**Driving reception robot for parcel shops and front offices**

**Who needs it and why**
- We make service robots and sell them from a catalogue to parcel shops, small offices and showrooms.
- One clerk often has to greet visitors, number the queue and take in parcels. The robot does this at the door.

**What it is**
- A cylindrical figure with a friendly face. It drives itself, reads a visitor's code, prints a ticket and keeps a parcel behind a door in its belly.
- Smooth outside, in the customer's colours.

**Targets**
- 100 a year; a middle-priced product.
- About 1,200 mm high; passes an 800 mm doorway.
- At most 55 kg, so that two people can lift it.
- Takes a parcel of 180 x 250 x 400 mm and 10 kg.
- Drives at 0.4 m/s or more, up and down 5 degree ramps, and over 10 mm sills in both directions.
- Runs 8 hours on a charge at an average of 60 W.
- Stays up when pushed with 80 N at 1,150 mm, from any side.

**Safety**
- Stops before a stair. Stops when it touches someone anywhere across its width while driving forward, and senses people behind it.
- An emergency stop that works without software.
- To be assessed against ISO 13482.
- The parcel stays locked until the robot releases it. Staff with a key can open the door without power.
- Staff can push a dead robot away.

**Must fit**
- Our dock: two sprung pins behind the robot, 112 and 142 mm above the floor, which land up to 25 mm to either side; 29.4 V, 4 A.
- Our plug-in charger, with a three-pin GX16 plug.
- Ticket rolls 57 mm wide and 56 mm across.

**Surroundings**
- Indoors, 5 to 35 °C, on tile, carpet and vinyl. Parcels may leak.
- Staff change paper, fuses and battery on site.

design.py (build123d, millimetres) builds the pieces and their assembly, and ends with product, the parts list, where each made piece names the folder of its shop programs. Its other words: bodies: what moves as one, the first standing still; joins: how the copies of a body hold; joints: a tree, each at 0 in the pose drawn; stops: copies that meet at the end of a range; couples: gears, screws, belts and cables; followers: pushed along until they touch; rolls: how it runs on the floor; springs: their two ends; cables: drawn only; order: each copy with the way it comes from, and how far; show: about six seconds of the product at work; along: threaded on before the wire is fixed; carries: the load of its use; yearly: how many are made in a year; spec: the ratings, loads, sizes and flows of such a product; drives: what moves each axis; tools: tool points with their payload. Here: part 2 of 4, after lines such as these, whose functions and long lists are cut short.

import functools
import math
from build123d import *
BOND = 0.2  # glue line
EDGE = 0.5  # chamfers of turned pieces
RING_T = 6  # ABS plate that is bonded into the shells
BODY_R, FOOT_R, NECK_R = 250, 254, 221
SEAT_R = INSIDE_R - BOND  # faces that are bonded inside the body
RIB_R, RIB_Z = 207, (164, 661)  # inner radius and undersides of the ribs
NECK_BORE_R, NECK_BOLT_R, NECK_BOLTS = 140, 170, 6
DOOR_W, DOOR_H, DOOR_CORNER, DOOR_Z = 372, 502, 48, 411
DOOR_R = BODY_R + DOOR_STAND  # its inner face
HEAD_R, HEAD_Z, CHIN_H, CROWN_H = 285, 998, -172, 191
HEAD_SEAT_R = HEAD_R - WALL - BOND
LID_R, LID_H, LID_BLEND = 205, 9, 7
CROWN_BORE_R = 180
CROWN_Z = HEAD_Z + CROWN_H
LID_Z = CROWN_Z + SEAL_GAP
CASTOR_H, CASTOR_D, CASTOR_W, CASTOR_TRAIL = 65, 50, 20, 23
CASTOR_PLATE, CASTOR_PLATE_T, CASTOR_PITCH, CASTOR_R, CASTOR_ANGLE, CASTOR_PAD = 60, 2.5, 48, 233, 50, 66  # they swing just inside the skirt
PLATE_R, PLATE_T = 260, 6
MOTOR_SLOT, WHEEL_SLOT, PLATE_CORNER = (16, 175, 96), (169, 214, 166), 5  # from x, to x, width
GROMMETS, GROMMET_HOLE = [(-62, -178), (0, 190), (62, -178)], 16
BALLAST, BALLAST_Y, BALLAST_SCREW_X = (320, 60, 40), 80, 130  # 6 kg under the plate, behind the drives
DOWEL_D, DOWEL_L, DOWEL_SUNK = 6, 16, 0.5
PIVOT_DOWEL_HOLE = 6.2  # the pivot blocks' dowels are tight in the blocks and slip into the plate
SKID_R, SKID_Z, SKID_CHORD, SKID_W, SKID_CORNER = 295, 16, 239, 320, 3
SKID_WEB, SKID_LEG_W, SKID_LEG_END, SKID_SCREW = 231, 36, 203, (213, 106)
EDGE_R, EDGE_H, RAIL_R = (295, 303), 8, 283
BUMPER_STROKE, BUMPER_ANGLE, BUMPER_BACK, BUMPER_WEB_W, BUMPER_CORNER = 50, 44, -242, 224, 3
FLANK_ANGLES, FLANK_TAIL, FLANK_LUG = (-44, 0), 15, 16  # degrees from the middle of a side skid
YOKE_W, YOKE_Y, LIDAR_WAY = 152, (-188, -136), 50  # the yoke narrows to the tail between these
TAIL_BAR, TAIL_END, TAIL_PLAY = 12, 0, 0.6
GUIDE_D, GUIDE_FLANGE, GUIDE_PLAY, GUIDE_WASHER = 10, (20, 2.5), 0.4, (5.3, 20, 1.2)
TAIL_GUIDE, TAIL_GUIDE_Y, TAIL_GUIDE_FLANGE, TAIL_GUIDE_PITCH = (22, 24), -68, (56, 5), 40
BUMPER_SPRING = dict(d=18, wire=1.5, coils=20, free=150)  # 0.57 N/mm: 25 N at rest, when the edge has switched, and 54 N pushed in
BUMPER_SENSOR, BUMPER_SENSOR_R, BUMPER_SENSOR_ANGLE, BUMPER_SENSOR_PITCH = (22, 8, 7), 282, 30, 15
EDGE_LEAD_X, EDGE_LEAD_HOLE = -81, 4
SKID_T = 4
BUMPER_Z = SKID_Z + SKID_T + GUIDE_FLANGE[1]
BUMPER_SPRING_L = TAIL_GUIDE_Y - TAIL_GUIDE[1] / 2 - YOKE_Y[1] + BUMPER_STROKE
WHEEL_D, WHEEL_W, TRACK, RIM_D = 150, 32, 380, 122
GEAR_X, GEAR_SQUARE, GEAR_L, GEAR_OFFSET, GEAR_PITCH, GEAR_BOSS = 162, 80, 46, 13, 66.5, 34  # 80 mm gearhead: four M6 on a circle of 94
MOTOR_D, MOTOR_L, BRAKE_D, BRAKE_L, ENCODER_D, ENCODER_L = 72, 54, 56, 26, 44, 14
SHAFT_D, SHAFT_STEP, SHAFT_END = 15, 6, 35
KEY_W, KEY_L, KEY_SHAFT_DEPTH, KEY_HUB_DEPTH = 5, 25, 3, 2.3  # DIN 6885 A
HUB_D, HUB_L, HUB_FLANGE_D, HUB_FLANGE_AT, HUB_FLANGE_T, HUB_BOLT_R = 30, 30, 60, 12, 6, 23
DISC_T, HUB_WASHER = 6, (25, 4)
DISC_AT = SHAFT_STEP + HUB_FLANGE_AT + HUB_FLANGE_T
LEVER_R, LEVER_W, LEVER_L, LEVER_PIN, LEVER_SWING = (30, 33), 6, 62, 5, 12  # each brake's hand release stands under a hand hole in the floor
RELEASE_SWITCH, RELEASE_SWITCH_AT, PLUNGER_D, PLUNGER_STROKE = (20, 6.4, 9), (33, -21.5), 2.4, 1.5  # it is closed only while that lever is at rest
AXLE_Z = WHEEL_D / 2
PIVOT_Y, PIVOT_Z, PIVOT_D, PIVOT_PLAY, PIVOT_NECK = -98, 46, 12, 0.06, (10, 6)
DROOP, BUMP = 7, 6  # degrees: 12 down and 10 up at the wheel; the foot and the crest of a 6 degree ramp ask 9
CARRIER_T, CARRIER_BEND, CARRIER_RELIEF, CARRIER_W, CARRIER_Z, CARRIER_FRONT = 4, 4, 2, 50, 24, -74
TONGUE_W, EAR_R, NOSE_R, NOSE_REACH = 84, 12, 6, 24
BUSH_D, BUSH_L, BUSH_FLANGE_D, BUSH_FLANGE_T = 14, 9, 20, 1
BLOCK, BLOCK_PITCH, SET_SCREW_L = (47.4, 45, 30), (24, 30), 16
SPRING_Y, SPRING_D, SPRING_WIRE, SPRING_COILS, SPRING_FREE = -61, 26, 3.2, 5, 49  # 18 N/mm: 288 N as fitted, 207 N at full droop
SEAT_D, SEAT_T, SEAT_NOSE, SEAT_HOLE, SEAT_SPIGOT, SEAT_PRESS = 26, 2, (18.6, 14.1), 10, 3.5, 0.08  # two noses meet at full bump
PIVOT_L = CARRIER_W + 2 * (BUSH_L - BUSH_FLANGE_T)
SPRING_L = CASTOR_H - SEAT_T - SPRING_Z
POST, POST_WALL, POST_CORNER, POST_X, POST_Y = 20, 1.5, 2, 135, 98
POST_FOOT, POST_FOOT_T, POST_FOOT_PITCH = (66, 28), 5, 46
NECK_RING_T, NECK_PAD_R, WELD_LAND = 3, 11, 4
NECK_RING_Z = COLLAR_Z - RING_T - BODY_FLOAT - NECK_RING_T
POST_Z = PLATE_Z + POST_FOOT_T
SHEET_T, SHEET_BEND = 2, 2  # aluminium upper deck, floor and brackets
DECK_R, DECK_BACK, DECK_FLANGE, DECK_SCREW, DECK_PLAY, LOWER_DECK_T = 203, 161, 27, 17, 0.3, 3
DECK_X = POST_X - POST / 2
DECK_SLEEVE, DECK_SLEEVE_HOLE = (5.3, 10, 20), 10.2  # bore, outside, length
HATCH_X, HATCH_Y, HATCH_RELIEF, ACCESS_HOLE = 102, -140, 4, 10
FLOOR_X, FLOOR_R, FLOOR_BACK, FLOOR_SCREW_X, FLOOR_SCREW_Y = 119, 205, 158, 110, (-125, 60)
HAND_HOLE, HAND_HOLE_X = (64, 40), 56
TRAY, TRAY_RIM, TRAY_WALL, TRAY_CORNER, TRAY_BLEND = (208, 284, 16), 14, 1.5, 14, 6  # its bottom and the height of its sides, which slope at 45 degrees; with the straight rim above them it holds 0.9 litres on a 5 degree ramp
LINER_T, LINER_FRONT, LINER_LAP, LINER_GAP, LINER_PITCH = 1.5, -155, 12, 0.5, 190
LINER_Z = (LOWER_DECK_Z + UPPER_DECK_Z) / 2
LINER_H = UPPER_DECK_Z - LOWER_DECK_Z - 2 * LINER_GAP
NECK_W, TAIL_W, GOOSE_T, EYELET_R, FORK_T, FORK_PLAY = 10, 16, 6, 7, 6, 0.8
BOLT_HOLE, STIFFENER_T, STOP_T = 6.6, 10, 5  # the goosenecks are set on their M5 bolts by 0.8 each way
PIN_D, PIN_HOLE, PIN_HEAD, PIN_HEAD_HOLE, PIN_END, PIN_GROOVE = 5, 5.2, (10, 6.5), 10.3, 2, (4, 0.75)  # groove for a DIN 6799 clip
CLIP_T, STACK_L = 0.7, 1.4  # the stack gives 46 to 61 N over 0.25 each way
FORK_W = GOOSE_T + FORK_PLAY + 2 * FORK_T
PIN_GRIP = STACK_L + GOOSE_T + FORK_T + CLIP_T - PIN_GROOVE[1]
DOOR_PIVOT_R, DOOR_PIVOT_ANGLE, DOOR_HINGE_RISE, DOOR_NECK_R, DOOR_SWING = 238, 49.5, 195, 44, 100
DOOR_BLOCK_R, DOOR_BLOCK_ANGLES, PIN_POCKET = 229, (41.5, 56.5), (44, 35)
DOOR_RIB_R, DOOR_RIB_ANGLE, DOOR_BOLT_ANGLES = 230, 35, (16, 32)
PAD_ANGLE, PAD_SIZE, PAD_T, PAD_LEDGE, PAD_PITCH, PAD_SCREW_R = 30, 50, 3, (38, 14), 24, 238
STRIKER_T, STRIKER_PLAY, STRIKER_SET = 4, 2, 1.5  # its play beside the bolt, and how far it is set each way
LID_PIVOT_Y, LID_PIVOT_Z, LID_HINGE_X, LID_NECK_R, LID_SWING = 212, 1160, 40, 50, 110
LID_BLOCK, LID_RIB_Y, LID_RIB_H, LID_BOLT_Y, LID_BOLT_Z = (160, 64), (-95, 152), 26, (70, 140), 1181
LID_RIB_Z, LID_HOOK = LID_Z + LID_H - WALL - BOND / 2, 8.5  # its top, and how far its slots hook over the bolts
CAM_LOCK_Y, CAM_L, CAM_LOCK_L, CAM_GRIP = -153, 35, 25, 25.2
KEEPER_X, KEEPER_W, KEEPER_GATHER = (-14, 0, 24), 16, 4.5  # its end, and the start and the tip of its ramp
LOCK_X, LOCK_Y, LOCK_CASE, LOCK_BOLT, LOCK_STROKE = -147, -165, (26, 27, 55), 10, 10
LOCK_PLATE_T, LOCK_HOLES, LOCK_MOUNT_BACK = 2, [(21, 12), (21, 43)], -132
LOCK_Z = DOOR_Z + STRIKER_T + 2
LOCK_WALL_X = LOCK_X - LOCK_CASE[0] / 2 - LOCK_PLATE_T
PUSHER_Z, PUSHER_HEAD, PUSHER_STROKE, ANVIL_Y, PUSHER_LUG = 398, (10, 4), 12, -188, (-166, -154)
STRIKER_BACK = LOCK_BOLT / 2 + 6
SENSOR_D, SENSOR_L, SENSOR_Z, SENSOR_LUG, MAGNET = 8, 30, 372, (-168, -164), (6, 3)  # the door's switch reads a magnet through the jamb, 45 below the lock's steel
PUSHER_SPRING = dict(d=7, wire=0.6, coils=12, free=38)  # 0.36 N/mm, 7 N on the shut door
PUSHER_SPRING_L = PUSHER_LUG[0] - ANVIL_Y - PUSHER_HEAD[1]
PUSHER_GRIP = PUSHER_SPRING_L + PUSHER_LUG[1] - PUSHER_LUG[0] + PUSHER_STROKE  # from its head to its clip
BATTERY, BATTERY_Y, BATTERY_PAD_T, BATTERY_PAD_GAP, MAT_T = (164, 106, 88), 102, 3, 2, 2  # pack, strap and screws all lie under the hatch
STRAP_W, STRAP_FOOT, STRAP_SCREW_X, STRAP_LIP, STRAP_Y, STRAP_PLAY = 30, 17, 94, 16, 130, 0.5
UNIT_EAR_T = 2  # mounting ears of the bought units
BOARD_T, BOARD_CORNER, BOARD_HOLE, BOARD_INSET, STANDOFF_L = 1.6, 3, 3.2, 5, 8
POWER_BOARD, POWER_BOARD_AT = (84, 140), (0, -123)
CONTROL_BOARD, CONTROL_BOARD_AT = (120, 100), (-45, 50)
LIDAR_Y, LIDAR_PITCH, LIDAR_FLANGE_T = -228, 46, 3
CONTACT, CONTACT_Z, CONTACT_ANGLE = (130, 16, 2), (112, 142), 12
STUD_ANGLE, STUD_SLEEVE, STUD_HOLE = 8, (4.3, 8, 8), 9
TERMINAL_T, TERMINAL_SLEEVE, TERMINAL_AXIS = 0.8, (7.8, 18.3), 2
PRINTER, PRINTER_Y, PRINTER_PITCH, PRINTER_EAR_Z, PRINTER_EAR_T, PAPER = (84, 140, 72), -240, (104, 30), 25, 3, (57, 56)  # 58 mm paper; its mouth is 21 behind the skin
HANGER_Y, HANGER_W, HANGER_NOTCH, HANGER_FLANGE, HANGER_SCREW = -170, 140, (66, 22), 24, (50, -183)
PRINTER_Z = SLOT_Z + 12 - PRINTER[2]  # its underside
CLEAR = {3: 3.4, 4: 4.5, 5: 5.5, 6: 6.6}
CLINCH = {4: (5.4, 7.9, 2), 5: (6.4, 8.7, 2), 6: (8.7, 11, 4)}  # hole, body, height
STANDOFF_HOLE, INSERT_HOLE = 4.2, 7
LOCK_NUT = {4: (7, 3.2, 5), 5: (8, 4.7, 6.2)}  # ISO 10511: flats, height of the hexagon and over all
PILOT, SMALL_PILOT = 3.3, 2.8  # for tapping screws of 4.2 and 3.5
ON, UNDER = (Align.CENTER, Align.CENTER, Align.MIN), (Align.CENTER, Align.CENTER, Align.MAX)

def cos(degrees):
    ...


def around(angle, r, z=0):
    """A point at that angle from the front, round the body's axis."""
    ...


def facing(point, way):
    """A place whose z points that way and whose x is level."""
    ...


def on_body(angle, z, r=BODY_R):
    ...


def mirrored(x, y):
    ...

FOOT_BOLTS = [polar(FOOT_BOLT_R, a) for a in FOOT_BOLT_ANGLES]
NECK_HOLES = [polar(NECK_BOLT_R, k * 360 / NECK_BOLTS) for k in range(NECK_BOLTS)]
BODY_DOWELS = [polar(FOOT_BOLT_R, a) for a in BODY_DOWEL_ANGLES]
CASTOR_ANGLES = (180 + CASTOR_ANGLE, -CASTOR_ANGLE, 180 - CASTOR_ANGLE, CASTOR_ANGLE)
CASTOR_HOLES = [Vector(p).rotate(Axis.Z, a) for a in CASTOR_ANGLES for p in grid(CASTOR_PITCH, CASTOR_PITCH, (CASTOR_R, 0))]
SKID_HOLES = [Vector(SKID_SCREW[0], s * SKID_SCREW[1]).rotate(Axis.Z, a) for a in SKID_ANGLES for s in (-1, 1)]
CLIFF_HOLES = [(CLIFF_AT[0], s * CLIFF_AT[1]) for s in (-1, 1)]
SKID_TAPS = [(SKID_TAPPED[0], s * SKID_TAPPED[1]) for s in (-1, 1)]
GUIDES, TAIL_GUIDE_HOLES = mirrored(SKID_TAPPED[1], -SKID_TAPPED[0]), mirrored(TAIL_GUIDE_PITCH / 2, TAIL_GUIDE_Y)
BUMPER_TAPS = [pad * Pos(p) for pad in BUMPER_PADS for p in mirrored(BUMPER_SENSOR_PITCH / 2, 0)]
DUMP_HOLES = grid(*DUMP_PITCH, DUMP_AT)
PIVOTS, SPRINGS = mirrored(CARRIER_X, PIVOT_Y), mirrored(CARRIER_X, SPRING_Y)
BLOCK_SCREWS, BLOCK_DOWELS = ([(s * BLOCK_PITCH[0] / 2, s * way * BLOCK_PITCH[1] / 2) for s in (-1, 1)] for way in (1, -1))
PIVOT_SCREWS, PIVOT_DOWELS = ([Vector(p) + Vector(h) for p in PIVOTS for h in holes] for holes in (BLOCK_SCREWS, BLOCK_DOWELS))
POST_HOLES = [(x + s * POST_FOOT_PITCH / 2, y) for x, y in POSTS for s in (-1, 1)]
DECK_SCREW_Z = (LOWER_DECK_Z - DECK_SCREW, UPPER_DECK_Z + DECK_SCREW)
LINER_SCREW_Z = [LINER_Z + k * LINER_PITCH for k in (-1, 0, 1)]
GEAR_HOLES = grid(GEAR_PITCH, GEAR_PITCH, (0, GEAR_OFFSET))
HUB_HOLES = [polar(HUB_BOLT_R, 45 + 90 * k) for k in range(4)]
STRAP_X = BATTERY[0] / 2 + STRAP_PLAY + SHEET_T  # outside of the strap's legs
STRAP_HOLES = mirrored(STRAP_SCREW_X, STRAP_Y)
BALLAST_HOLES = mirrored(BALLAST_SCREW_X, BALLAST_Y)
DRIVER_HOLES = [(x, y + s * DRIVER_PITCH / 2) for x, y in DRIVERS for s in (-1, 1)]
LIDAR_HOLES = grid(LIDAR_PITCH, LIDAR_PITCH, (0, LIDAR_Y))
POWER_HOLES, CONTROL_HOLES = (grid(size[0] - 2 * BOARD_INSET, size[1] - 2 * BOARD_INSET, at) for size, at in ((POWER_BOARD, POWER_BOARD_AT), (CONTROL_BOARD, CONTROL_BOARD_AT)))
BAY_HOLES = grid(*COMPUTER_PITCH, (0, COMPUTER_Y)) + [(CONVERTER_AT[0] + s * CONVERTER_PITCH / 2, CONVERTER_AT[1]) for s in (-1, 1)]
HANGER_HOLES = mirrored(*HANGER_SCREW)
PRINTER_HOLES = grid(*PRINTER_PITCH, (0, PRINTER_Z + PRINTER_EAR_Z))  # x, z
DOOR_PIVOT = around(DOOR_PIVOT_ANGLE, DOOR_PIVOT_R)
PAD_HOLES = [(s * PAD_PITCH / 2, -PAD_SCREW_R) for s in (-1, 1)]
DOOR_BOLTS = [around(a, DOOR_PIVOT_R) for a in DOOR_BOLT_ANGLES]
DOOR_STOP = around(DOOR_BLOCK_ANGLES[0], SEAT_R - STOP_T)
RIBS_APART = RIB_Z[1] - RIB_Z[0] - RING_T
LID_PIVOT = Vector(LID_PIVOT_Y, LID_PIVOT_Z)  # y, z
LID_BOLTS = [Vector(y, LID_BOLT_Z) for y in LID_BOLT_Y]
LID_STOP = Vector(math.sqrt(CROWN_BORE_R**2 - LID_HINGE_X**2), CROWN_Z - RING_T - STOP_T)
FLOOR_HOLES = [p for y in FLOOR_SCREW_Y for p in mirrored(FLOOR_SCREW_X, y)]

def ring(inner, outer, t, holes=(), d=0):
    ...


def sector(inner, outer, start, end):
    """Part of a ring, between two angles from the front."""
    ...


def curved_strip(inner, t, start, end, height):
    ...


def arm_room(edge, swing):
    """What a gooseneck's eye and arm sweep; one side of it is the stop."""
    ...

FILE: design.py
def make_door_hinge_block():
    """Fork and stop in one, bonded to the shell and by one end to a rib; the origin is on the body's axis."""
    plan, room = sector(DOOR_BLOCK_R, SEAT_R, *DOOR_BLOCK_ANGLES), arm_room(DOOR_STOP - DOOR_PIVOT, DOOR_SWING)
    with BuildPart() as block:
        extrude(plan, amount=RIBS_APART / 2 - DOOR_HINGE_RISE - BOND / 2, both=True)
        with BuildSketch():
            with Locations(DOOR_PIVOT):
                add(room)
        extrude(amount=(GOOSE_T + FORK_PLAY) / 2, both=True, mode=Mode.SUBTRACT)
        with Locations(*(on_body(DOOR_PIVOT_ANGLE, s * (FORK_W + PIN_POCKET[1]) / 2, SEAT_R - PAD_T) for s in (-1, 1))):
            Box(*PIN_POCKET, SEAT_R - RIB_R, align=UNDER, mode=Mode.SUBTRACT)
        with Locations(DOOR_PIVOT):
            Cylinder(PIN_HOLE / 2, FORK_W + 2, mode=Mode.SUBTRACT)
        with BuildSketch():
            with Locations(DOOR_PIVOT):
                RegularPolygon(PIN_HEAD_HOLE / 2, 6, major_radius=False, rotation=DOOR_PIVOT_ANGLE)
        extrude(amount=FORK_W / 2, mode=Mode.SUBTRACT)
    return block.part


def make_door_rib():
    """It stiffens the door and carries a gooseneck; the origin is on the body's axis."""
    plan = sector(DOOR_RIB_R, DOOR_R - BOND, -DOOR_RIB_ANGLE, DOOR_RIB_ANGLE)
    with BuildPart() as rib:
        with BuildSketch() as outline:
            add(plan)
            fillet(outline.vertices().sort_by_distance((0, 0, 0))[:2], 5)
            with Locations(*DOOR_BOLTS):
                Circle(CLEAR[5] / 2, mode=Mode.SUBTRACT)
        extrude(amount=STIFFENER_T / 2, both=True)
    return rib.part


def make_lid_hinge_block():
    """Two forks with their stops, in the corner between shell and crown ring; the origin is the middle of the head."""
    pivot, stop = (p - Vector(0, HEAD_Z) for p in (LID_PIVOT, LID_STOP))
    top, forks = CROWN_H - RING_T - BOND, [Plane.YZ.offset(s * LID_HINGE_X) for s in (-1, 1)]
    room = arm_room(stop - pivot, -LID_SWING)
    with BuildPart() as block:
        with Locations((0, HEAD_R, top)):
            Box(LID_BLOCK[0], 2 * (HEAD_R - CROWN_BORE_R) + LID_BLOCK[1], LID_BLOCK[1], align=UNDER)
        with BuildPart(mode=Mode.SUBTRACT):
            Sphere(HEAD_SEAT_R - PAD_T)
            with Locations((0, 0, stop.Y - 1)):
                Box(2 * HEAD_R, 2 * HEAD_R, HEAD_R, align=ON, mode=Mode.SUBTRACT)
        with BuildSketch(*forks):
            Polygon((stop.X - 5, top), (stop.X - 5, stop.Y - 5), (pivot.X - EYELET_R, pivot.Y - EYELET_R - 3), (pivot.X + 40, pivot.Y - EYELET_R - 20), (pivot.X + 40, top), align=None)
        extrude(amount=FORK_W / 2, both=True)
        with BuildSketch(*forks):
            with Locations(pivot):
                add(room)
        extrude(amount=(GOOSE_T + FORK_PLAY) / 2, both=True, mode=Mode.SUBTRACT)
        with BuildSketch(*forks):
            with Locations(pivot):
                Circle(PIN_HOLE / 2)
        extrude(amount=FORK_W / 2, both=True, mode=Mode.SUBTRACT)
        with BuildSketch(Plane.YZ):  # the pins' heads slide in the inner cheeks
            with Locations(pivot):
                RegularPolygon(PIN_HEAD_HOLE / 2, 6, major_radius=False, rotation=90)
        extrude(amount=LID_HINGE_X, both=True, mode=Mode.SUBTRACT)
        Cylinder(CROWN_BORE_R, 2 * HEAD_R, mode=Mode.SUBTRACT)
        Sphere(HEAD_SEAT_R, mode=Mode.INTERSECT)
    return block.part


def screw_ledge():
    """A ledge for two screws on a pad that is bonded to the door; the origin is on the body's axis."""
    back = DOOR_R - BOND
    half, ledge = (math.degrees(w / 2 / back) for w in (PAD_SIZE, PAD_LEDGE[0]))
    plate, shelf = sector(back - PAD_T, back, -half, half), sector(PAD_SCREW_R - EYELET_R, back, -ledge, ledge)
    with BuildPart() as pad:
        with BuildSketch(Plane.XY.offset(PAD_LEDGE[1] / 2)):
            add(plate)
        extrude(amount=PAD_SIZE / 2, both=True)
        with BuildSketch():
            add(shelf)
            with Locations(*PAD_HOLES):
                Circle(PILOT / 2, mode=Mode.SUBTRACT)
        extrude(amount=PAD_LEDGE[1])
    return pad.part


LATCH_PAD_AT = Rot(0, 0, -PAD_ANGLE) * Rot(0, 180, 0)


def make_latch_pad():
    """The striker's ledge, with an anvil that stands square to the pusher and holds the magnet of the door's switch."""
    plain = LATCH_PAD_AT * screw_ledge()
    with BuildPart() as pad:
        with Locations((LOCK_X + 1, ANVIL_Y, (PUSHER_Z + SENSOR_Z) / 2 - DOOR_Z)):
            Box(20, 30, PUSHER_Z - SENSOR_Z + 20, align=(Align.CENTER, Align.MAX, Align.CENTER))
        with Locations(facing((LOCK_X, ANVIL_Y, SENSOR_Z - DOOR_Z), (0, 1, 0))):
            Cylinder(MAGNET[0] / 2 + BOND / 2, MAGNET[1], align=UNDER, mode=Mode.SUBTRACT)
        Cylinder(DOOR_R - BOND - 0.5, 4 * PAD_SIZE, mode=Mode.INTERSECT)
        add(plain)
    return pad.part


def make_lid_rib():
    """It stiffens the lid and carries a gooseneck; drawn with x to the rear and y up, from the lid's underside."""
    front, rear = LID_RIB_Y
    with BuildPart() as rib:
        with BuildSketch() as outline:
            Polygon((front, 0), (front, -LID_RIB_H / 3), (0, -LID_RIB_H), (rear, -LID_RIB_H), (rear, 0), align=None)
            fillet(outline.vertices().filter_by(lambda v: v.Y < 0), 3)
            with Locations(*(p - Vector(LID_HOOK, LID_RIB_Z) for p in LID_BOLTS)):
                SlotCenterPoint((LID_HOOK / 2, 0), (0, 0), CLEAR[5], mode=Mode.SUBTRACT)
                SlotCenterPoint((0, -LID_RIB_H / 2), (0, 0), CLEAR[5], mode=Mode.SUBTRACT)
        extrude(amount=STIFFENER_T / 2, both=True)
    return rib.part


def make_cam_keeper():
    """Its ramp draws the lid onto the seal as the key is turned; the origin is on the head's axis, under the crown ring."""
    end, start, tip = KEEPER_X
    t = CROWN_Z - RING_T - BOND / 2 - (LID_Z + LID_H - CAM_GRIP)
    with BuildPart() as keeper:
        with BuildSketch(Plane.XZ.offset(CROWN_BORE_R + KEEPER_W)):
            Polygon((end, 0), (end, -t), (start, -t), (tip, KEEPER_GATHER - t), (tip, 0), align=None)
        extrude(amount=-2 * KEEPER_W)
        Cylinder(CROWN_BORE_R, 4 * t, mode=Mode.SUBTRACT)
    return keeper.part


def make_striker():
    """The origin is the middle of the lock's bolt."""
    holes = [Vector(p).rotate(Axis.Z, -PAD_ANGLE) - Vector(LOCK_X, LOCK_Y) for p in PAD_HOLES]
    half = STRIKER_BACK + STRIKER_PLAY
    with BuildPart() as striker:
        with BuildSketch() as plan:
            Polygon((-half, STRIKER_BACK), (-half, -half - 4), holes[0] + around(-PAD_ANGLE, EYELET_R), holes[1] + around(-PAD_ANGLE + 45, 1.4 * EYELET_R), holes[1] + around(-PAD_ANGLE + 135, 1.4 * EYELET_R), (half, -half - 8), (half, STRIKER_BACK), align=None)
            fillet(plan.vertices(), 3)
            with Locations((0, LOCK_BOLT / 2 + 0.25)):
                Rectangle(LOCK_BOLT + 2 * STRIKER_PLAY, LOCK_BOLT + STRIKER_PLAY, align=(Align.CENTER, Align.MAX), mode=Mode.SUBTRACT)
            with Locations(*holes):
                SlotCenterToCenter(2 * STRIKER_SET, CLEAR[4], rotation=90, mode=Mode.SUBTRACT)
        extrude(amount=STRIKER_T)
    return striker.part


def make_lock_mount():
    """A wall for the lock and lugs for the pusher and the door sensor, on a pad that is bonded to the shell; the origin is on the body's axis."""
    back, low, high, wall = LOCK_MOUNT_BACK, SENSOR_Z - 10 - LOCK_Z, LOCK_CASE[2], 15
    with BuildPart() as mount:
        with Locations((LOCK_WALL_X, back, low)):
            Box(60, 50, high - low, align=(Align.MAX, Align.MAX, Align.MIN))
        Cylinder(SEAT_R, 4 * high, mode=Mode.INTERSECT)
        with BuildSketch(Plane.XY.offset(low + PAD_T)):  # hollow behind the wall
            with Locations((LOCK_WALL_X - wall, back)):
                Rectangle(60, 50, align=Align.MAX)
            Circle(SEAT_R - PAD_T, mode=Mode.INTERSECT)
        extrude(amount=high - low - 2 * PAD_T, mode=Mode.SUBTRACT)
        with BuildSketch(Plane.XZ.offset(-PUSHER_LUG[1])):
            with Locations((LOCK_X - 5, PUSHER_Z - LOCK_Z)):
                RectangleRounded(26, 14, 2)
            with Locations((LOCK_X, PUSHER_Z - LOCK_Z)):
                Circle(CLEAR[5] / 2, mode=Mode.SUBTRACT)
        extrude(amount=PUSHER_LUG[1] - PUSHER_LUG[0])
        with BuildSketch(Plane.XZ.offset(-SENSOR_LUG[1])):
            with Locations((LOCK_X - 5, SENSOR_Z - LOCK_Z)):
                RectangleRounded(26, 16, 2)
            with Locations((LOCK_X, SENSOR_Z - LOCK_Z)):
                Circle(SENSOR_D / 2 + 0.2, mode=Mode.SUBTRACT)
        extrude(amount=SENSOR_LUG[1] - SENSOR_LUG[0])
        with BuildSketch(Plane.YZ.offset(LOCK_WALL_X)):
            with Locations(*[(LOCK_Y + y, z) for y, z in LOCK_HOLES]):
                Circle(PILOT / 2)
        extrude(amount=-wall, mode=Mode.SUBTRACT)
    return mount.part


def headed_pin(head, grip):
    """The head stands on z = 0; the clip's groove begins grip under it."""
    with BuildPart() as pin:
        Cylinder(head[0] / 2, head[1], align=ON)
        Cylinder(PIN_D / 2, grip + PIN_GROOVE[1] + PIN_END, align=UNDER)
        ends = pin.edges().filter_by(GeomType.CIRCLE).sort_by(Axis.Z)
        chamfer([ends[0], ends[-1]], EDGE)
        with BuildSketch(Plane.XY.offset(-grip)):
            Circle(PIN_D)
            Circle(PIN_GROOVE[0] / 2, mode=Mode.SUBTRACT)
        extrude(amount=-PIN_GROOVE[1], mode=Mode.SUBTRACT)
    return pin.part


def make_hinge_pin():
    """It is turned from hexagon bar."""
    turned = headed_pin((PIN_HEAD[0] / cos(30), PIN_HEAD[1]), PIN_GRIP)
    with BuildPart() as pin:
        add(turned)
        with BuildSketch():
            RegularPolygon(PIN_HEAD[0] / 2, 6, major_radius=False)
        extrude(amount=2 * PIN_GRIP, both=True, mode=Mode.INTERSECT)
    return pin.part


def make_pusher():
    return headed_pin(PUSHER_HEAD, PUSHER_GRIP)


def coil(d, wire, length):
    return ring(d / 2 - wire, d / 2, length)


def make_pusher_spring():
    return coil(PUSHER_SPRING["d"], PUSHER_SPRING["wire"], PUSHER_SPRING_L)


# Chassis and drives

PLATE_TAPPED = {3: POWER_HOLES + LIDAR_HOLES, 4: DRIVER_HOLES + DUMP_HOLES + TAIL_GUIDE_HOLES, 6: CASTOR_HOLES + POST_HOLES + STRAP_HOLES + SKID_HOLES + PIVOT_SCREWS + BALLAST_HOLES}
PLATE_REAMED = {PIVOT_DOWEL_HOLE: PIVOT_DOWELS, DOWEL_D: BODY_DOWELS, SEAT_HOLE: SPRINGS}


def make_base_plate():
    with BuildPart() as plate:
        with BuildSketch():
            Circle(PLATE_R)
            with Locations(*(Rot(0, 0, a) * Pos(CASTOR_R, 0) for a in CASTOR_ANGLES)):
                RectangleRounded(CASTOR_PAD, CASTOR_PAD, (CASTOR_PAD - CASTOR_PITCH) / 2)
            for start, end, width in (MOTOR_SLOT, WHEEL_SLOT):
                with Locations(*mirrored((start + end) / 2, 0)):
                    RectangleRounded(end - start, width, PLATE_CORNER, mode=Mode.SUBTRACT)
            for d, places in [(GROMMET_HOLE, GROMMETS), (CLEAR[6], FOOT_BOLTS), *PLATE_TAPPED.items(), *PLATE_REAMED.items()]:
                with Locations(*places):
                    Circle(d / 2, mode=Mode.SUBTRACT)
        extrude(amount=PLATE_T)
    return plate.part


def make_ballast():
    """A length of flat steel bar, which hangs from z = 0."""
    with BuildPart() as ballast:
        Box(*BALLAST, align=UNDER)
        with Locations(*mirrored(BALLAST_SCREW_X, 0)):
            Hole(CLEAR[6] / 2)
    return ballast.part


def folded(points, t, radius, width, plane):
    """Sheet of that thickness along a line through its middle, with bends of that inner radius, drawn out square to the plane."""
    with BuildPart() as sheet:
        with BuildSketch(plane):
            with BuildLine() as middle:
                FilletPolyline(*points, radius=radius + t / 2)
            trace(line_width=t)
        extrude(amount=width / 2, both=True)
    return sheet.part


def make_skid():
    """A segment on two cranked legs; x points outward, and the origin is on the floor, on the body's axis."""
    t, low, high = SKID_T, SKID_Z + SKID_T / 2, CASTOR_H - SKID_T / 2
    crank = [(SKID_CHORD + t, low), (SKID_WEB, low), (SKID_WEB, high), (SKID_LEG_END, high)]
    legs = [folded(crank, t, CARRIER_BEND, SKID_LEG_W, Plane.XZ.offset(s * SKID_SCREW[1])) for s in (-1, 1)]
    with BuildPart() as skid:
        with BuildSketch(Plane.XY.offset(SKID_Z)) as segment:
            with Locations((SKID_CHORD, 0)):
                Rectangle(SKID_R, SKID_W, align=(Align.MIN, Align.CENTER))
            Circle(SKID_R, mode=Mode.INTERSECT)
            fillet(segment.vertices(), SKID_CORNER)
            with Locations(*SKID_TAPS):
                Circle(5 / 2, mode=Mode.SUBTRACT)
        extrude(amount=t)
        add(legs)
        with Locations(*CLIFF_HOLES):
            Hole(SENSOR_D / 2)
        with Locations(*[(SKID_SCREW[0], s * SKID_SCREW[1], CASTOR_H) for s in (-1, 1)]):
            Hole(CLEAR[6] / 2, t)
    return skid.part


def bumper_outline():
    """A bow, a yoke round the lidar with two slots for its guides, and a tail that carries the spring."""
    bow = sector(RAIL_R, EDGE_R[0], -BUMPER_ANGLE, BUMPER_ANGLE)
    half = [(BUMPER_WEB_W / 2, -EDGE_R[0]), (BUMPER_WEB_W / 2, BUMPER_BACK), (YOKE_W / 2, BUMPER_BACK), (YOKE_W / 2, YOKE_Y[0]), (LIDAR_WAY / 2, YOKE_Y[1]), (TAIL_BAR / 2, YOKE_Y[1]), (TAIL_BAR / 2, TAIL_END)]
    with BuildSketch() as outline:
        Polygon(*half, *((-x, y) for x, y in reversed(half)), align=None)
        Circle((RAIL_R + EDGE_R[0]) / 2, mode=Mode.INTERSECT)
        add(bow)
        root = outline.vertices().sort_by_distance((0, YOKE_Y[1]))
        fillet(root[2:], BUMPER_CORNER)
        fillet(outline.vertices().sort_by_distance((0, YOKE_Y[1]))[:2], TAIL_PLAY / 2)
        with Locations(*(Rot(0, 0, s * BUMPER_SENSOR_ANGLE) * Pos(0, -BUMPER_SENSOR_R) for s in (-1, 1))):  # flats for the floor sensors
            Rectangle(BUMPER_SENSOR[0], EDGE_H, align=(Align.CENTER, Align.MAX))
        with Locations((0, LIDAR_Y + BUMPER_STROKE / 2)):
            SlotCenterToCenter(BUMPER_STROKE, LIDAR_WAY, rotation=90, mode=Mode.SUBTRACT)
        with Locations(*((x, y + BUMPER_STROKE / 2) for x, y in GUIDES)):
            SlotOverall(BUMPER_STROKE + GUIDE_D, GUIDE_D + GUIDE_PLAY, rotation=90, mode=Mode.SUBTRACT)
    return outline.sketch


def make_bumper():
    """Pushed fully in, its origin is on the body's axis."""
    outline = bumper_outline()
    with BuildPart() as bumper:
        extrude(outline, amount=EDGE_H)
        with Locations(*BUMPER_TAPS):
            Cylinder(3 / 2, 2 * EDGE_H, align=ON, mode=Mode.SUBTRACT)
        with Locations(facing((EDGE_LEAD_X, BUMPER_BACK, EDGE_H / 2), (0, -1, 0))):
            Cylinder(EDGE_LEAD_HOLE / 2, EDGE_R[0] + BUMPER_BACK, align=ON, mode=Mode.SUBTRACT)
    return bumper.part


def make_bumper_guide():
    """The bumper slides on its flange, and stops against its barrel at both ends of the stroke."""
    with BuildPart() as guide:
        Cylinder(GUIDE_FLANGE[0] / 2, GUIDE_FLANGE[1], align=UNDER)
        Cylinder(GUIDE_D / 2, EDGE_H + GUIDE_PLAY, align=ON)
        ends = guide.edges().filter_by(GeomType.CIRCLE).sort_by(Axis.Z)
        chamfer([ends[0], ends[-1]], EDGE)
        Hole(CLEAR[5] / 2)
    return guide.part


def make_tail_guide():
    """It hangs under the base plate, guides the bumper's tail and seats its spring; the origin is on the floor."""
    (width, length), (flange_w, flange_t) = TAIL_GUIDE, TAIL_GUIDE_FLANGE
    with BuildPart() as guide:
        with BuildSketch(Plane.XZ) as section:
            with Locations((0, CASTOR_H)):
                Rectangle(width, CASTOR_H - SKID_Z, align=(Align.CENTER, Align.MAX))
                Rectangle(flange_w, flange_t, align=(Align.CENTER, Align.MAX))
            fillet(section.vertices().filter_by(lambda v: abs(v.X) < width), 2)
            with Locations((0, BUMPER_Z + EDGE_H / 2)):
                Rectangle(TAIL_BAR + TAIL_PLAY, EDGE_H + TAIL_PLAY, mode=Mode.SUBTRACT)
        extrude(amount=length / 2, both=True)
        chamfer(guide.faces().sort_by(Axis.Y)[0].inner_wires()[0].edges(), EDGE)
        with Locations(*mirrored(TAIL_GUIDE_PITCH / 2, 0)):
            Cylinder(CLEAR[4] / 2, CASTOR_H, align=ON, mode=Mode.SUBTRACT)
    return guide.part


def make_bumper_spring():
    return coil(BUMPER_SPRING["d"], BUMPER_SPRING["wire"], BUMPER_SPRING_L)


def make_flank_rail():
    """It backs the safety edge of a side skid, and is turned over for the other side; the origin is on the body's axis."""
    bow = sector(RAIL_R, EDGE_R[0], 90 + FLANK_ANGLES[0], 90 + FLANK_TAIL)
    with BuildPart() as rail:
        with BuildSketch():
            for x, y in SKID_TAPS:
                SlotCenterPoint((RAIL_R, y), (x, y), FLANK_LUG)
            Circle((RAIL_R + EDGE_R[0]) / 2, mode=Mode.INTERSECT)
            add(bow)
            with Locations(*SKID_TAPS):
                Circle(CLEAR[5] / 2, mode=Mode.SUBTRACT)
        extrude(amount=EDGE_H / 2, both=True)
    return rail.part


def make_left_carrier():
    """A channel under the gearhead, whose webs run forward to the pivot; x is to the rear, y up, and the origin is the axle on the gearhead's face."""
    t, rear, low = CARRIER_T, TONGUE_W / 2, CARRIER_Z - AXLE_Z
    pivot, root = Vector(PIVOT_Y, PIVOT_Z - AXLE_Z), low + t + CARRIER_BEND + CARRIER_RELIEF
    nose = pivot + Vector(-NOSE_REACH, CASTOR_H - PIVOT_Z - NOSE_R).rotate(Axis.Z, DROOP)  # it meets the base plate at full droop
    outer, inner = t / 2, -CARRIER_W - t / 2
    channel = folded([(root, inner), (low + t / 2, inner), (low + t / 2, outer), (root, outer)], t, CARRIER_BEND, rear - CARRIER_FRONT, Plane.YZ.offset((rear + CARRIER_FRONT) / 2))
    with BuildPart() as carrier:
        add(channel)
        with BuildSketch(Plane.XY.offset(outer), Plane.XY.offset(inner)):
            with Locations(pivot):
                Circle(EAR_R)
                Rectangle(-PIVOT_Y - rear, 2 * EAR_R, align=(Align.MIN, Align.CENTER))
            SlotCenterPoint((pivot + nose) / 2, nose, 2 * NOSE_R)
            with Locations((0, root)):
                Rectangle(TONGUE_W, GEAR_OFFSET - GEAR_SQUARE / 2 - 1 - root, align=(Align.CENTER, Align.MIN))
            with Locations(pivot):
                Circle(BUSH_D / 2, mode=Mode.SUBTRACT)
        extrude(amount=t / 2, both=True)
        with BuildSketch() as tongue:
            with Locations((0, root)):
                Rectangle(TONGUE_W, GEAR_OFFSET + TONGUE_W / 2 - root, align=(Align.CENTER, Align.MIN))
            fillet(tongue.vertices().group_by(Axis.Y)[-1], 5)
            Circle(GEAR_BOSS / 2 + 0.2, mode=Mode.SUBTRACT)
            with Locations(*GEAR_HOLES):
                Circle(CLEAR[6] / 2, mode=Mode.SUBTRACT)
        extrude(amount=t)
        with Locations(Pos(SPRING_Y, low, -CARRIER_W / 2) * Rot(90, 0, 0)):
            Hole(SEAT_HOLE / 2, t)
    return carrier.part


def make_right_carrier():
    left = make_left_carrier()
    with BuildPart() as carrier:
        add(left)
        mirror(about=Plane.YZ, mode=Mode.REPLACE)
    return carrier.part


def make_pivot_block():
    """It is dowelled under the base plate; the origin is the middle of its bore."""
    with BuildPart() as block:
        with Locations((0, 0, CASTOR_H - PIVOT_Z)):
            Box(*BLOCK, align=UNDER)
        with Locations(*BLOCK_SCREWS):
            Hole(CLEAR[6] / 2)
        with Locations(*BLOCK_DOWELS):
            Hole(DOWEL_D / 2)
        with Locations(Plane.XZ):  # tapped for the set screw
            Cylinder(6 / 2, BLOCK[1], align=ON, mode=Mode.SUBTRACT)
        with Locations(Plane.YZ):
            Hole(PIVOT_D / 2)
    return block.part


def make_pivot_pin():
    """The set screw bears in its neck."""
    with BuildPart() as pin:
        Cylinder((PIVOT_D - PIVOT_PLAY) / 2, PIVOT_L)
        chamfer(pin.edges().filter_by(GeomType.CIRCLE), EDGE)
        Cylinder(PIVOT_D, PIVOT_NECK[1], mode=Mode.SUBTRACT)
        Cylinder(PIVOT_NECK[0] / 2, PIVOT_NECK[1])
    return pin.part


def make_spring_seat():
    """Its spigot is pressed into plate or carrier, and its nose guides the spring."""
    with BuildPart() as seat:
        Cylinder(SEAT_D / 2, SEAT_T, align=ON)
        Cylinder(SEAT_NOSE[0] / 2, SEAT_T + SEAT_NOSE[1], align=ON)
        Cylinder((SEAT_HOLE + SEAT_PRESS) / 2, SEAT_SPIGOT, align=UNDER)
        ends = seat.edges().filter_by(GeomType.CIRCLE).sort_by(Axis.Z)
        chamfer([ends[0], ends[-1]], EDGE)
    return seat.part


def make_wheel_spring():
    return coil(SPRING_D, SPRING_WIRE, SPRING_L)


def make_wheel_hub():
    with BuildPart() as hub:
        Cylinder(HUB_D / 2, HUB_L, align=ON)
        with Locations((0, 0, HUB_FLANGE_AT)):
            Cylinder(HUB_FLANGE_D / 2, HUB_FLANGE_T, align=ON)
        rims = hub.edges().filter_by(GeomType.CIRCLE)
        chamfer([rims.sort_by(Axis.Z)[0], rims.sort_by(Axis.Z)[-1], *rims.group_by(SortBy.RADIUS)[-1]], EDGE)
        with BuildSketch():
            Circle(SHAFT_D / 2)
            Rectangle(SHAFT_D / 2 + KEY_HUB_DEPTH, KEY_W, align=(Align.MIN, Align.CENTER))
            with Locations(*HUB_HOLES):
                Circle(5 / 2)
        extrude(amount=HUB_L, mode=Mode.SUBTRACT)
    return hub.part


def make_hub_washer():
    with BuildPart() as washer:
        Cylinder(HUB_WASHER[0] / 2, HUB_WASHER[1], align=ON)
        chamfer(washer.edges().sort_by(Axis.Z)[-1], EDGE)
        Hole(CLEAR[6] / 2)
    return washer.part


# Frame

POST_DRILLS = [(-1, CLEAR[5], DECK_SCREW_Z), (1, DECK_SLEEVE_HOLE, DECK_SCREW_Z), (-1, PILOT, LINER_SCREW_Z)]


def make_post():
    """The face at -x looks toward the compartment; the decks' screws clamp it through sleeves, which pass the outer wall."""
    with BuildPart() as post:
        with BuildSketch():
            RectangleRounded(POST, POST, POST_CORNER)
            RectangleRounded(POST - 2 * POST_WALL, POST - 2 * POST_WALL, POST_CORNER - POST_WALL, mode=Mode.SUBTRACT)
        extrude(amount=NECK_RING_Z - POST_Z)
        for side, d, heights in POST_DRILLS:
            with BuildSketch(Plane.YZ):
                with Locations(*[(0, z - POST_Z) for z in heights]):
                    Circle(d / 2)
            extrude(amount=side * POST, mode=Mode.SUBTRACT)
    return post.part

def make_post_foot():
    with BuildPart() as foot:
        with BuildSketch():
            RectangleRounded(*POST_FOOT, 8)
            with Locations(*mirrored(POST_FOOT_PITCH / 2, 0)):
                Circle(CLEAR[6] / 2, mode=Mode.SUBTRACT)
        extrude(amount=POST_FOOT_T)
    return foot.part


def make_neck_ring():
    with BuildPart() as neck:
        with BuildSketch():
            Circle(NECK_BOLT_R)
            with Locations(*NECK_HOLES):
                Circle(NECK_PAD_R)
            RectangleRounded(2 * POST_X + POST + 2 * WELD_LAND, 2 * POST_Y + POST + 2 * WELD_LAND, WELD_LAND + POST_CORNER)
            Circle(NECK_BORE_R, mode=Mode.SUBTRACT)
            with Locations(*NECK_HOLES):
                Circle(CLINCH[6][0] / 2, mode=Mode.SUBTRACT)
        extrude(amount=NECK_RING_T)
    return neck.part


def deck(t, holes):
    """A tray whose flanges rise between the posts, with bends of one thickness; its underside is z = 0."""
    x, reach = DECK_X - DECK_PLAY - t / 2, DECK_X - DECK_PLAY - 2 * t
    corner = -math.sqrt(DECK_R**2 - reach**2)
    tray = folded([(-x, DECK_FLANGE), (-x, t / 2), (x, t / 2), (x, DECK_FLANGE)], t, t, DECK_BACK - corner, Plane.XZ.offset(-(DECK_BACK + corner) / 2))
    with BuildPart() as plate:
        add(tray)
        with BuildSketch():  # the front follows the body
            with BuildLine():
                ThreePointArc((-reach, corner), (0, -DECK_R), (reach, corner))
                Line((reach, corner), (-reach, corner))
            make_face()
        extrude(amount=t)
        with BuildSketch(Plane.YZ):
            with Locations(*mirrored(POST_Y, DECK_SCREW)):
                Circle(CLINCH[5][0] / 2)
        extrude(amount=POST_X, both=True, mode=Mode.SUBTRACT)
        for d, places in holes:
            with Locations(*places):
                Hole(d / 2)
    return plate.part


def make_lower_deck():
    """A frame round the hatch to battery, fuses and drivers. A lip stiffens its front, and two holes there lead to the power board's screws."""
    t = LOWER_DECK_T
    root, lip_x = HATCH_Y - 2 * t - 1, HATCH_X - HATCH_RELIEF
    tray = deck(t, [(CLINCH[4][0], FLOOR_HOLES), (ACCESS_HOLE, POWER_HOLES[:2])])
    lip = folded([(root, t / 2), (HATCH_Y - t / 2, t / 2), (HATCH_Y - t / 2, DECK_FLANGE)], t, t, 2 * lip_x, Plane.YZ)
    with BuildPart() as frame:
        add(tray)
        with BuildSketch():
            with Locations((0, root)):
                Rectangle(2 * HATCH_X, 2 * DECK_R, align=(Align.CENTER, Align.MIN))
            with Locations(*mirrored(lip_x + HATCH_RELIEF / 2, root)):
                Circle(HATCH_RELIEF / 2)
        extrude(amount=t, mode=Mode.SUBTRACT)
        add(lip)
    return frame.part


def make_floor():
    """It comes out through the door, lifted by its front edge, which overhangs the deck."""
    with BuildPart() as floor:
        with BuildSketch() as outline:
            with Locations((0, FLOOR_BACK)):
                Rectangle(2 * FLOOR_X, 2 * FLOOR_R, align=(Align.CENTER, Align.MAX))
            Circle(FLOOR_R, mode=Mode.INTERSECT)
            fillet(outline.vertices().filter_by(lambda v: abs(v.X) > HATCH_X), 4)
            with Locations(*FLOOR_HOLES):
                Circle(CLEAR[4] / 2, mode=Mode.SUBTRACT)
            with Locations(*mirrored(HAND_HOLE_X, 0)):  # over the brakes' levers
                SlotOverall(*HAND_HOLE, mode=Mode.SUBTRACT)
        extrude(amount=SHEET_T)
    return floor.part


def tray_form(inset=0, run=0):
    length, width, depth = TRAY
    shrink = inset * math.tan(math.radians(45 / 2))
    with BuildPart() as form:
        with BuildSketch(Plane.XY.offset(inset)):
            RectangleRounded(length - 2 * shrink, width - 2 * shrink, TRAY_CORNER - shrink)
        extrude(amount=depth - inset + shrink, taper=-45)
        fillet(form.edges().group_by(Axis.Z)[0], TRAY_BLEND - inset)
        extrude(form.faces().sort_by(Axis.Z)[-1], amount=TRAY_RIM - shrink + run)
    return form.part


def make_drip_tray():
    """It lies on the floor, between its screws, and keeps what a parcel leaks off the battery and the boards."""
    outside, inside = tray_form(), tray_form(TRAY_WALL, 1)
    with BuildPart() as tray:
        add(outside)
        add(inside, mode=Mode.SUBTRACT)
    return tray.part


def make_upper_deck():
    return deck(SHEET_T, [(CLINCH[4][0], BAY_HOLES), (STANDOFF_HOLE, CONTROL_HOLES)])


def make_liner_side():
    """Drawn with x to the rear and y up."""
    back = POST_Y + POST / 2
    with BuildPart() as side:
        with BuildSketch():
            with Locations(((back + LINER_FRONT) / 2, 0)):
                RectangleRounded(back - LINER_FRONT, LINER_H, 3)
            with GridLocations(2 * POST_Y, LINER_PITCH, 2, 3):
                Circle(CLEAR[4] / 2, mode=Mode.SUBTRACT)
        extrude(amount=LINER_T / 2, both=True)
    return side.part


def make_liner_back():
    x, y, tip = DECK_X - 1.5 * LINER_T, DECK_BACK - LINER_T / 2, POST_Y - LINER_LAP
    channel = folded([(-x, tip), (-x, y), (x, y), (x, tip)], LINER_T, LINER_T, LINER_H, Plane.XY)
    with BuildPart() as back:
        add(channel)
        with BuildSketch(Plane.YZ):
            with Locations(*[(POST_Y, z - LINER_Z) for z in LINER_SCREW_Z]):
                Circle(CLEAR[4] / 2)
        extrude(amount=POST_X, both=True, mode=Mode.SUBTRACT)
    return back.part


def make_battery_strap():
    """A hat over the battery, with a lip in front of it and one behind; the origin is under the battery's middle."""
    t, top = SHEET_T, MAT_T + BATTERY[2] + BATTERY_PAD_GAP + SHEET_T / 2
    x, y, foot = STRAP_X - t / 2, BATTERY[1] / 2 + STRAP_PLAY + t / 2, STRAP_X + STRAP_FOOT
    hat = folded([(-foot, t / 2), (-x, t / 2), (-x, top), (x, top), (x, t / 2), (foot, t / 2)], t, SHEET_BEND, STRAP_W, Plane.XZ.offset(BATTERY_Y - STRAP_Y))
    lips = folded([(-y, top - STRAP_LIP), (-y, top), (y, top), (y, top - STRAP_LIP)], t, SHEET_BEND, STRAP_W, Plane.YZ)
    with BuildPart() as strap:
        add(hat)
        add(lips)
        with Locations(*[(hx, hy - BATTERY_Y) for hx, hy in STRAP_HOLES]):
            Cylinder(CLEAR[6] / 2, 4 * t, mode=Mode.SUBTRACT)
    return strap.part


def make_battery_mat():
    with BuildPart() as mat:
        with BuildSketch():
            RectangleRounded(*BATTERY[:2], 6)
        extrude(amount=MAT_T)
    return mat.part


def make_battery_pad():
    with BuildPart() as pad:
        with BuildSketch():
            RectangleRounded(BATTERY[0] - 20, STRAP_W - 2, 3)
        extrude(amount=BATTERY_PAD_T)
    return pad.part


def make_printer_hanger():
    """The printer stands forward between its legs; the origin is under the crown ring, on the face that carries the printer's ears."""
    t, top = SHEET_T, CROWN_Z - RING_T
    angle = folded([(-t / 2, PRINTER_Z - top), (-t / 2, -t / 2), (-HANGER_FLANGE, -t / 2)], t, SHEET_BEND, HANGER_W, Plane.YZ)
    with BuildPart() as hanger:
        add(angle)
        Box(HANGER_NOTCH[0], 3 * HANGER_FLANGE, HANGER_NOTCH[1], align=UNDER, mode=Mode.SUBTRACT)  # room for the lid's cam
        with BuildSketch(Plane.XZ):
            with Locations((0, PRINTER_Z - top)):
                RectangleRounded(PRINTER[0] + 2, 2 * PRINTER[2] + 2, 3)
            with Locations(*[(x, z - top) for x, z in PRINTER_HOLES]):
                Circle(CLEAR[3] / 2)
        extrude(amount=t, mode=Mode.SUBTRACT)
        with Locations(*[(x, y - HANGER_Y) for x, y in HANGER_HOLES]):
            Cylinder(CLINCH[4][0] / 2, 2 * t, mode=Mode.SUBTRACT)
    return hanger.part


def make_dock_contact():
    length, width, t = CONTACT
    half = math.degrees(length / 2 / BODY_R)
    strip = curved_strip(BODY_R, t, -half, half, width)
    with BuildPart() as contact:
        add(strip)
        with Locations(*(on_body(a, 0) for a in (-CONTACT_ANGLE, STUD_ANGLE, CONTACT_ANGLE))):
            Cylinder(CLEAR[4] / 2, 4 * t, mode=Mode.SUBTRACT)
    return contact.part


def bare_board(size):
    with BuildPart() as board:
        with BuildSketch():
            RectangleRounded(*size, BOARD_CORNER)
            with GridLocations(size[0] - 2 * BOARD_INSET, size[1] - 2 * BOARD_INSET, 2, 2):
                Circle(BOARD_HOLE / 2, mode=Mode.SUBTRACT)
        extrude(amount=BOARD_T)
    return board.part


def make_power_board():
    return bare_board(POWER_BOARD)


def make_control_board():
    return bare_board(CONTROL_BOARD)


# Standard parts

CAP_HEAD = {5: (8.5, 5, 4), 6: (10, 6, 5)}  # ISO 4762: across, high, key
BUTTON_HEAD = {4: (7.6, 2.2, 2.5), 5: (9.5, 2.75, 3), 6: (10.5, 3.3, 4)}  # ISO 7380
PAN_HEAD = {3: (5.6, 2.4), 3.5: (6.6, 2.9), 4.2: (8, 3.5)}  # ISO 7045 and tapping screws
FLANGE_HEAD = {6: (10, 6.6, 14.2, 1.1)}  # flats, high, flange and its rim


def socket_screw(d, length, across, high, key, crown):
    with BuildPart() as screw:
        Cylinder(across / 2, high, align=ON)
        fillet(screw.edges().sort_by(Axis.Z)[-1], crown)
        Cylinder(d / 2, length, align=UNDER)
        chamfer(screw.edges().sort_by(Axis.Z)[0], d / 10)
        with BuildSketch(Plane.XY.offset(high)):
            RegularPolygon(key / 2, 6, major_radius=False)
        extrude(amount=-0.55 * high, mode=Mode.SUBTRACT)
    return screw.part


@functools.cache
def make_cap_screw(d, length):
    return socket_screw(d, length, *CAP_HEAD[d], d / 10)


@functools.cache
def make_button_screw(d, length):
    return socket_screw(d, length, *BUTTON_HEAD[d], 0.85 * BUTTON_HEAD[d][1])


@functools.cache
def make_pan_screw(d, length, point=0):
    across, high = PAN_HEAD[d]
    with BuildPart() as screw:
        Cylinder(across / 2, high, align=ON)
        fillet(screw.edges().sort_by(Axis.Z)[-1], high / 2)
        Cylinder(d / 2, length - point, align=UNDER)
        if point:
            with Locations((0, 0, point - length)):
                Cone(d / 10, d / 2, point, align=UNDER)
        with BuildSketch(Plane.XY.offset(high)):
            Rectangle(0.7 * d, d / 5)
            Rectangle(d / 5, 0.7 * d)
        extrude(amount=-high / 2, mode=Mode.SUBTRACT)
    return screw.part


def make_tapping_screw(d, length):
    return make_pan_screw(d, length, 0.8 * d)


def make_flange_bolt(d, length):
    """DIN 6921."""
    flats, height, flange, rim = FLANGE_HEAD[d]
    with BuildPart() as bolt:
        with BuildSketch():
            RegularPolygon(flats / 2, 6, major_radius=False)
        extrude(amount=height)
        Cylinder(flange / 2, rim, align=ON)
        with Locations((0, 0, rim)):
            Cone(flange / 2, flats / 2 - EDGE, rim, align=ON)
        Cylinder(d / 2, length, align=UNDER)
        chamfer(bolt.edges().sort_by(Axis.Z)[0], d / 10)
    return bolt.part


def make_set_screw(d, length):
    with BuildPart() as screw:
        Cylinder(d / 2, length, align=UNDER)
        chamfer(screw.edges().sort_by(Axis.Z)[0], d / 10)
        with BuildSketch():
            RegularPolygon(d / 4, 6, major_radius=False)
        extrude(amount=-d, mode=Mode.SUBTRACT)
    return screw.part


@functools.cache
def make_plain_round(d, length, edge):
    """A dowel or a magnet."""
    with BuildPart() as piece:
        Cylinder(d / 2, length, align=ON)
        chamfer(piece.edges().filter_by(GeomType.CIRCLE), edge)
    return piece.part


@functools.cache
def make_nut(d, flats, height):
    with BuildPart() as nut:
        with BuildSketch():
            RegularPolygon(flats / 2, 6, major_radius=False)
            Circle(d / 2, mode=Mode.SUBTRACT)
        extrude(amount=height)
    return nut.part


@functools.cache
def make_sleeve(bore, d, length):
    """A washer, a spacer, a stack of disc springs, a ring nut, a clinch standoff or a roll of paper."""
    return ring(bore / 2, d / 2, length)


@functools.cache
def make_insert(d, outside, length):
    with BuildPart() as insert:
        Cylinder(outside / 2, length, align=UNDER)
        Hole(d / 2)
    return insert.part


@functools.cache
def make_lock_nut(d):
    flats, hexagon, height = LOCK_NUT[d]
    with BuildPart() as nut:
        with BuildSketch():
            RegularPolygon(flats / 2, 6, major_radius=False)
        extrude(amount=hexagon)
        Cylinder(flats / 2 - 0.3, height, align=ON)
        Hole(d / 2)
    return nut.part


@functools.cache
def make_ring_terminal():
    start, end = TERMINAL_SLEEVE
    with BuildPart() as terminal:
        with BuildSketch():
            Circle(8.5 / 2)
            Rectangle(start + 1, 3.4, align=(Align.MIN, Align.CENTER))
            Circle(4.3 / 2, mode=Mode.SUBTRACT)
        extrude(amount=TERMINAL_T)
        with BuildSketch(Plane.YZ.offset(start)):
            with Locations((0, TERMINAL_AXIS)):
                Circle(4.9 / 2)
        extrude(amount=end - start)
    return terminal.part


@functools.cache
def make_clinch_nut(d):
    hole, body, height = CLINCH[d]
    with BuildPart() as nut:
        Cylinder(body / 2, height, align=ON)
        Cylinder(hole / 2, 0.9, align=UNDER)
        Hole(d / 2)
    return nut.part


@functools.cache
def make_hexagon_standoff():
    with BuildPart() as standoff:
        with BuildSketch():
            RegularPolygon(5.5 / 2, 6, major_radius=False)
        extrude(amount=STANDOFF_L)
        Cylinder(3 / 2, 6, align=UNDER)
        with Locations((0, 0, STANDOFF_L)):
            Hole(3 / 2, 6)
    return standoff.part


@functools.cache
def make_clip():
    """DIN 6799 for a groove of 4; it opens toward +x."""
    with BuildPart() as clip:
        with BuildSketch():
            Circle(9 / 2)
            Circle(PIN_GROOVE[0] / 2, mode=Mode.SUBTRACT)
            Polygon((0, -1.4), (5, -2.3), (5, 2.3), (0, 1.4), align=None, mode=Mode.SUBTRACT)
        extrude(amount=CLIP_T)
    return clip.part


@functools.cache
def make_bush():
    with BuildPart() as bush:
        Cylinder(BUSH_FLANGE_D / 2, BUSH_FLANGE_T, align=ON)
        Cylinder(BUSH_D / 2, BUSH_L - BUSH_FLANGE_T, align=UNDER)
        chamfer(bush.edges().sort_by(Axis.Z)[0], EDGE)
        Hole(PIVOT_D / 2 + 0.02)
    return bush.part


def make_grommet():
    with BuildPart() as grommet:
        Cylinder(GROMMET_HOLE / 2, PLATE_T, align=ON)
        Cone(GROMMET_HOLE / 2 - 0.5, GROMMET_HOLE / 2 + 0.6, 2, align=UNDER)
        with Locations((0, 0, PLATE_T)):
            Cylinder(GROMMET_HOLE / 2 + 2, 2, align=ON)
        Hole(GROMMET_HOLE / 2 - 2)
    return grommet.part


def key_section():
    with BuildSketch(Plane.YZ.offset(SHAFT_D / 2 - KEY_SHAFT_DEPTH)) as section:
        with Locations((0, (SHAFT_STEP + SHAFT_END) / 2)):
            SlotOverall(KEY_L, KEY_W, rotation=90)
    return section.sketch


def make_key():
    section = key_section()
    with BuildPart() as key:
        extrude(section, amount=KEY_W)
    return key.part


# Bought units

def make_gearhead():
    with BuildPart() as gearhead:
        with BuildSketch():
            with Locations((0, GEAR_OFFSET)):
                RectangleRounded(GEAR_SQUARE, GEAR_SQUARE, 5)
        extrude(amount=-GEAR_L)
        Cylinder(GEAR_BOSS / 2, CARRIER_T - 1, align=ON)
        Hole(20 / 2 + 0.05, 20)
        with Locations(*GEAR_HOLES):
            Hole(6 / 2, 12)
    return gearhead.part


def motor_part(d, length):
    """One of the cans behind the gearhead, with the outlet of its lead on top."""
    with BuildPart() as can:
        Cylinder(d / 2, length, align=UNDER)
        chamfer(can.edges().sort_by(Axis.Z)[0], 2)
        with Locations((0, d / 2, -length / 2)):
            Box(12, 4, 8)
    return can.part


def make_motor():
    return motor_part(MOTOR_D, MOTOR_L)


def make_brake():
    """Its terminal box, behind the lever, carries the release switch."""
    with BuildPart() as brake:
        Cylinder(BRAKE_D / 2, BRAKE_L, align=UNDER)
        chamfer(brake.edges().sort_by(Axis.Z)[0], 2)
        with Locations((0, *RELEASE_SWITCH_AT)):
            Box(RELEASE_SWITCH[0] + 12, BRAKE_D / 4, RELEASE_SWITCH[2], align=(Align.CENTER, Align.MAX, Align.CENTER))
        with Locations(*(Pos(s * BRAKE_D / 2, 0, -BRAKE_L / 2) * Rot(0, 90, 0) for s in (-1, 1))):
            Hole(LEVER_PIN / 2 + 0.05, LEVER_PIN)
    return brake.part


def make_brake_lever():
    """A yoke on two pins, with an upright stem; it opens the brake, and clicks in, when it is pushed toward the motor."""
    inner, outer = LEVER_R
    with BuildPart() as lever:
        with BuildSketch() as outline:
            Circle(outer)
            Rectangle(2 * LEVER_PIN, LEVER_L + LEVER_PIN, align=(Align.CENTER, Align.MIN))
            fillet(outline.vertices().group_by(Axis.Y)[-1], LEVER_PIN - 1)
            Circle(inner, mode=Mode.SUBTRACT)
            with Locations((0, -LEVER_PIN)):
                Rectangle(3 * outer, outer, align=(Align.CENTER, Align.MAX), mode=Mode.SUBTRACT)
        extrude(amount=LEVER_W / 2, both=True)
        with Locations(*(Pos(s * (BRAKE_D + 0.2 - 2 * LEVER_PIN) / 2, 0) * Rot(0, s * 90, 0) for s in (-1, 1))):
            Cylinder(LEVER_PIN / 2, LEVER_PIN + inner - BRAKE_D / 2 + 1, align=ON)
    return lever.part


def make_release_switch():
    """The origin is where its plunger meets the lever."""
    gap = -(BRAKE_L + LEVER_W + RELEASE_SWITCH[2]) / 2 - RELEASE_SWITCH_AT[1]
    with BuildPart() as switch:
        with Locations((0, 0, -gap)):
            Box(*RELEASE_SWITCH, align=UNDER)
        Hole(PLUNGER_D / 2 + 0.05, 4 * PLUNGER_STROKE)
    return switch.part


def make_release_plunger():
    with BuildPart() as plunger:
        Cylinder(PLUNGER_D / 2, 3 * PLUNGER_STROKE, align=UNDER)
        fillet(plunger.edges().sort_by(Axis.Z)[-1], PLUNGER_D / 3)
    return plunger.part


def make_encoder():
    return motor_part(ENCODER_D, ENCODER_L)


def make_output_shaft():
    section = key_section()
    with BuildPart() as shaft:
        Cylinder(SHAFT_D / 2, SHAFT_END, align=ON)
        chamfer(shaft.edges().sort_by(Axis.Z)[-1], EDGE)
        with Locations((0, 0, SHAFT_STEP)):
            Cylinder(20 / 2, SHAFT_STEP + 19.9, align=UNDER)
        with Locations((0, 0, SHAFT_END)):
            Hole(6 / 2, 16)
        extrude(section, amount=KEY_W, mode=Mode.SUBTRACT)
    return shaft.part


def make_rim():
    """The origin is the middle of the wheel."""
    with BuildPart() as rim:
        Cylinder(RIM_D / 2, WHEEL_W)
        Cylinder(RIM_D / 2 - 4, WHEEL_W, mode=Mode.SUBTRACT)
        with BuildSketch(Plane.XY.offset(GEAR_X + DISC_AT - TRACK / 2)):
            Circle(RIM_D / 2 - 1)
            Circle(HUB_D / 2 + 0.1, mode=Mode.SUBTRACT)
            with Locations(*HUB_HOLES):
                Circle(CLEAR[5] / 2, mode=Mode.SUBTRACT)
            with PolarLocations(43, 8):
                Circle(10, mode=Mode.SUBTRACT)
        extrude(amount=DISC_T)
    return rim.part


def make_tyre():
    with BuildPart() as tyre:
        Cylinder(WHEEL_D / 2, WHEEL_W)
        fillet(tyre.edges().filter_by(GeomType.CIRCLE), 6)
        Hole(RIM_D / 2)
    return tyre.part


def make_castor_plate():
    """The origin is on the floor, under the swivel."""
    with BuildPart() as plate:
        with BuildSketch(Plane.XY.offset(CASTOR_H)):
            RectangleRounded(CASTOR_PLATE, CASTOR_PLATE, 6)
            with GridLocations(CASTOR_PITCH, CASTOR_PITCH, 2, 2):
                Circle(CLEAR[6] / 2, mode=Mode.SUBTRACT)
        extrude(amount=-CASTOR_PLATE_T)
        with Locations((0, 0, CASTOR_H)):
            Cylinder(20, 6, align=UNDER)
            Cylinder(5, 10, align=UNDER)
    return plate.part


def make_castor_fork():
    top, axle = CASTOR_H - 6, (CASTOR_TRAIL, CASTOR_D / 2)
    with BuildPart() as fork:
        with BuildSketch(Plane.YZ) as leg:
            Polygon((-15, top), (-15, top - 10), (axle[0] - 3, axle[1] - 7), (axle[0] + 9, axle[1] - 7), (15, top), align=None)
            fillet(leg.vertices().group_by(Axis.Y)[0], 4)
        extrude(amount=CASTOR_W / 2 + 2.2, both=True)
        Box(CASTOR_W + 0.4, 2 * CASTOR_D, top - 4, align=ON, mode=Mode.SUBTRACT)
        with Locations((0, 0, top)):
            Cylinder(20, 4, align=UNDER)
            Hole(5.05, 4)
        with Locations((0, *axle)):
            Cylinder(3, CASTOR_W + 10, rotation=(0, 90, 0))
    return fork.part


def make_castor_wheel():
    with BuildPart() as wheel:
        Cylinder(CASTOR_D / 2, CASTOR_W)
        fillet(wheel.edges().filter_by(GeomType.CIRCLE), 4)
        Hole(3.05)
    return wheel.part


def make_battery():
    with BuildPart() as battery:
        Box(*BATTERY, align=ON)
        fillet(battery.edges().filter_by(Axis.Z), 6)
    return battery.part


def finned_case(size, holes, fins):
    """A case with cooling fins along y, on a plate with ears for its screws."""
    reach = [max(size[k], 2 * max(h[k] for h in holes) + 10) for k in (0, 1)]
    with BuildPart() as case:
        with BuildSketch():
            RectangleRounded(*reach, 3)
            with Locations(*holes):
                Circle(CLEAR[4] / 2, mode=Mode.SUBTRACT)
        extrude(amount=UNIT_EAR_T)
        Box(*size, align=ON)
        with Locations((0, 0, size[2])):
            with GridLocations(6, 0, fins, 1):
                Box(3.5, size[1] - 28, 7, align=UNDER, mode=Mode.SUBTRACT)
    return case.part
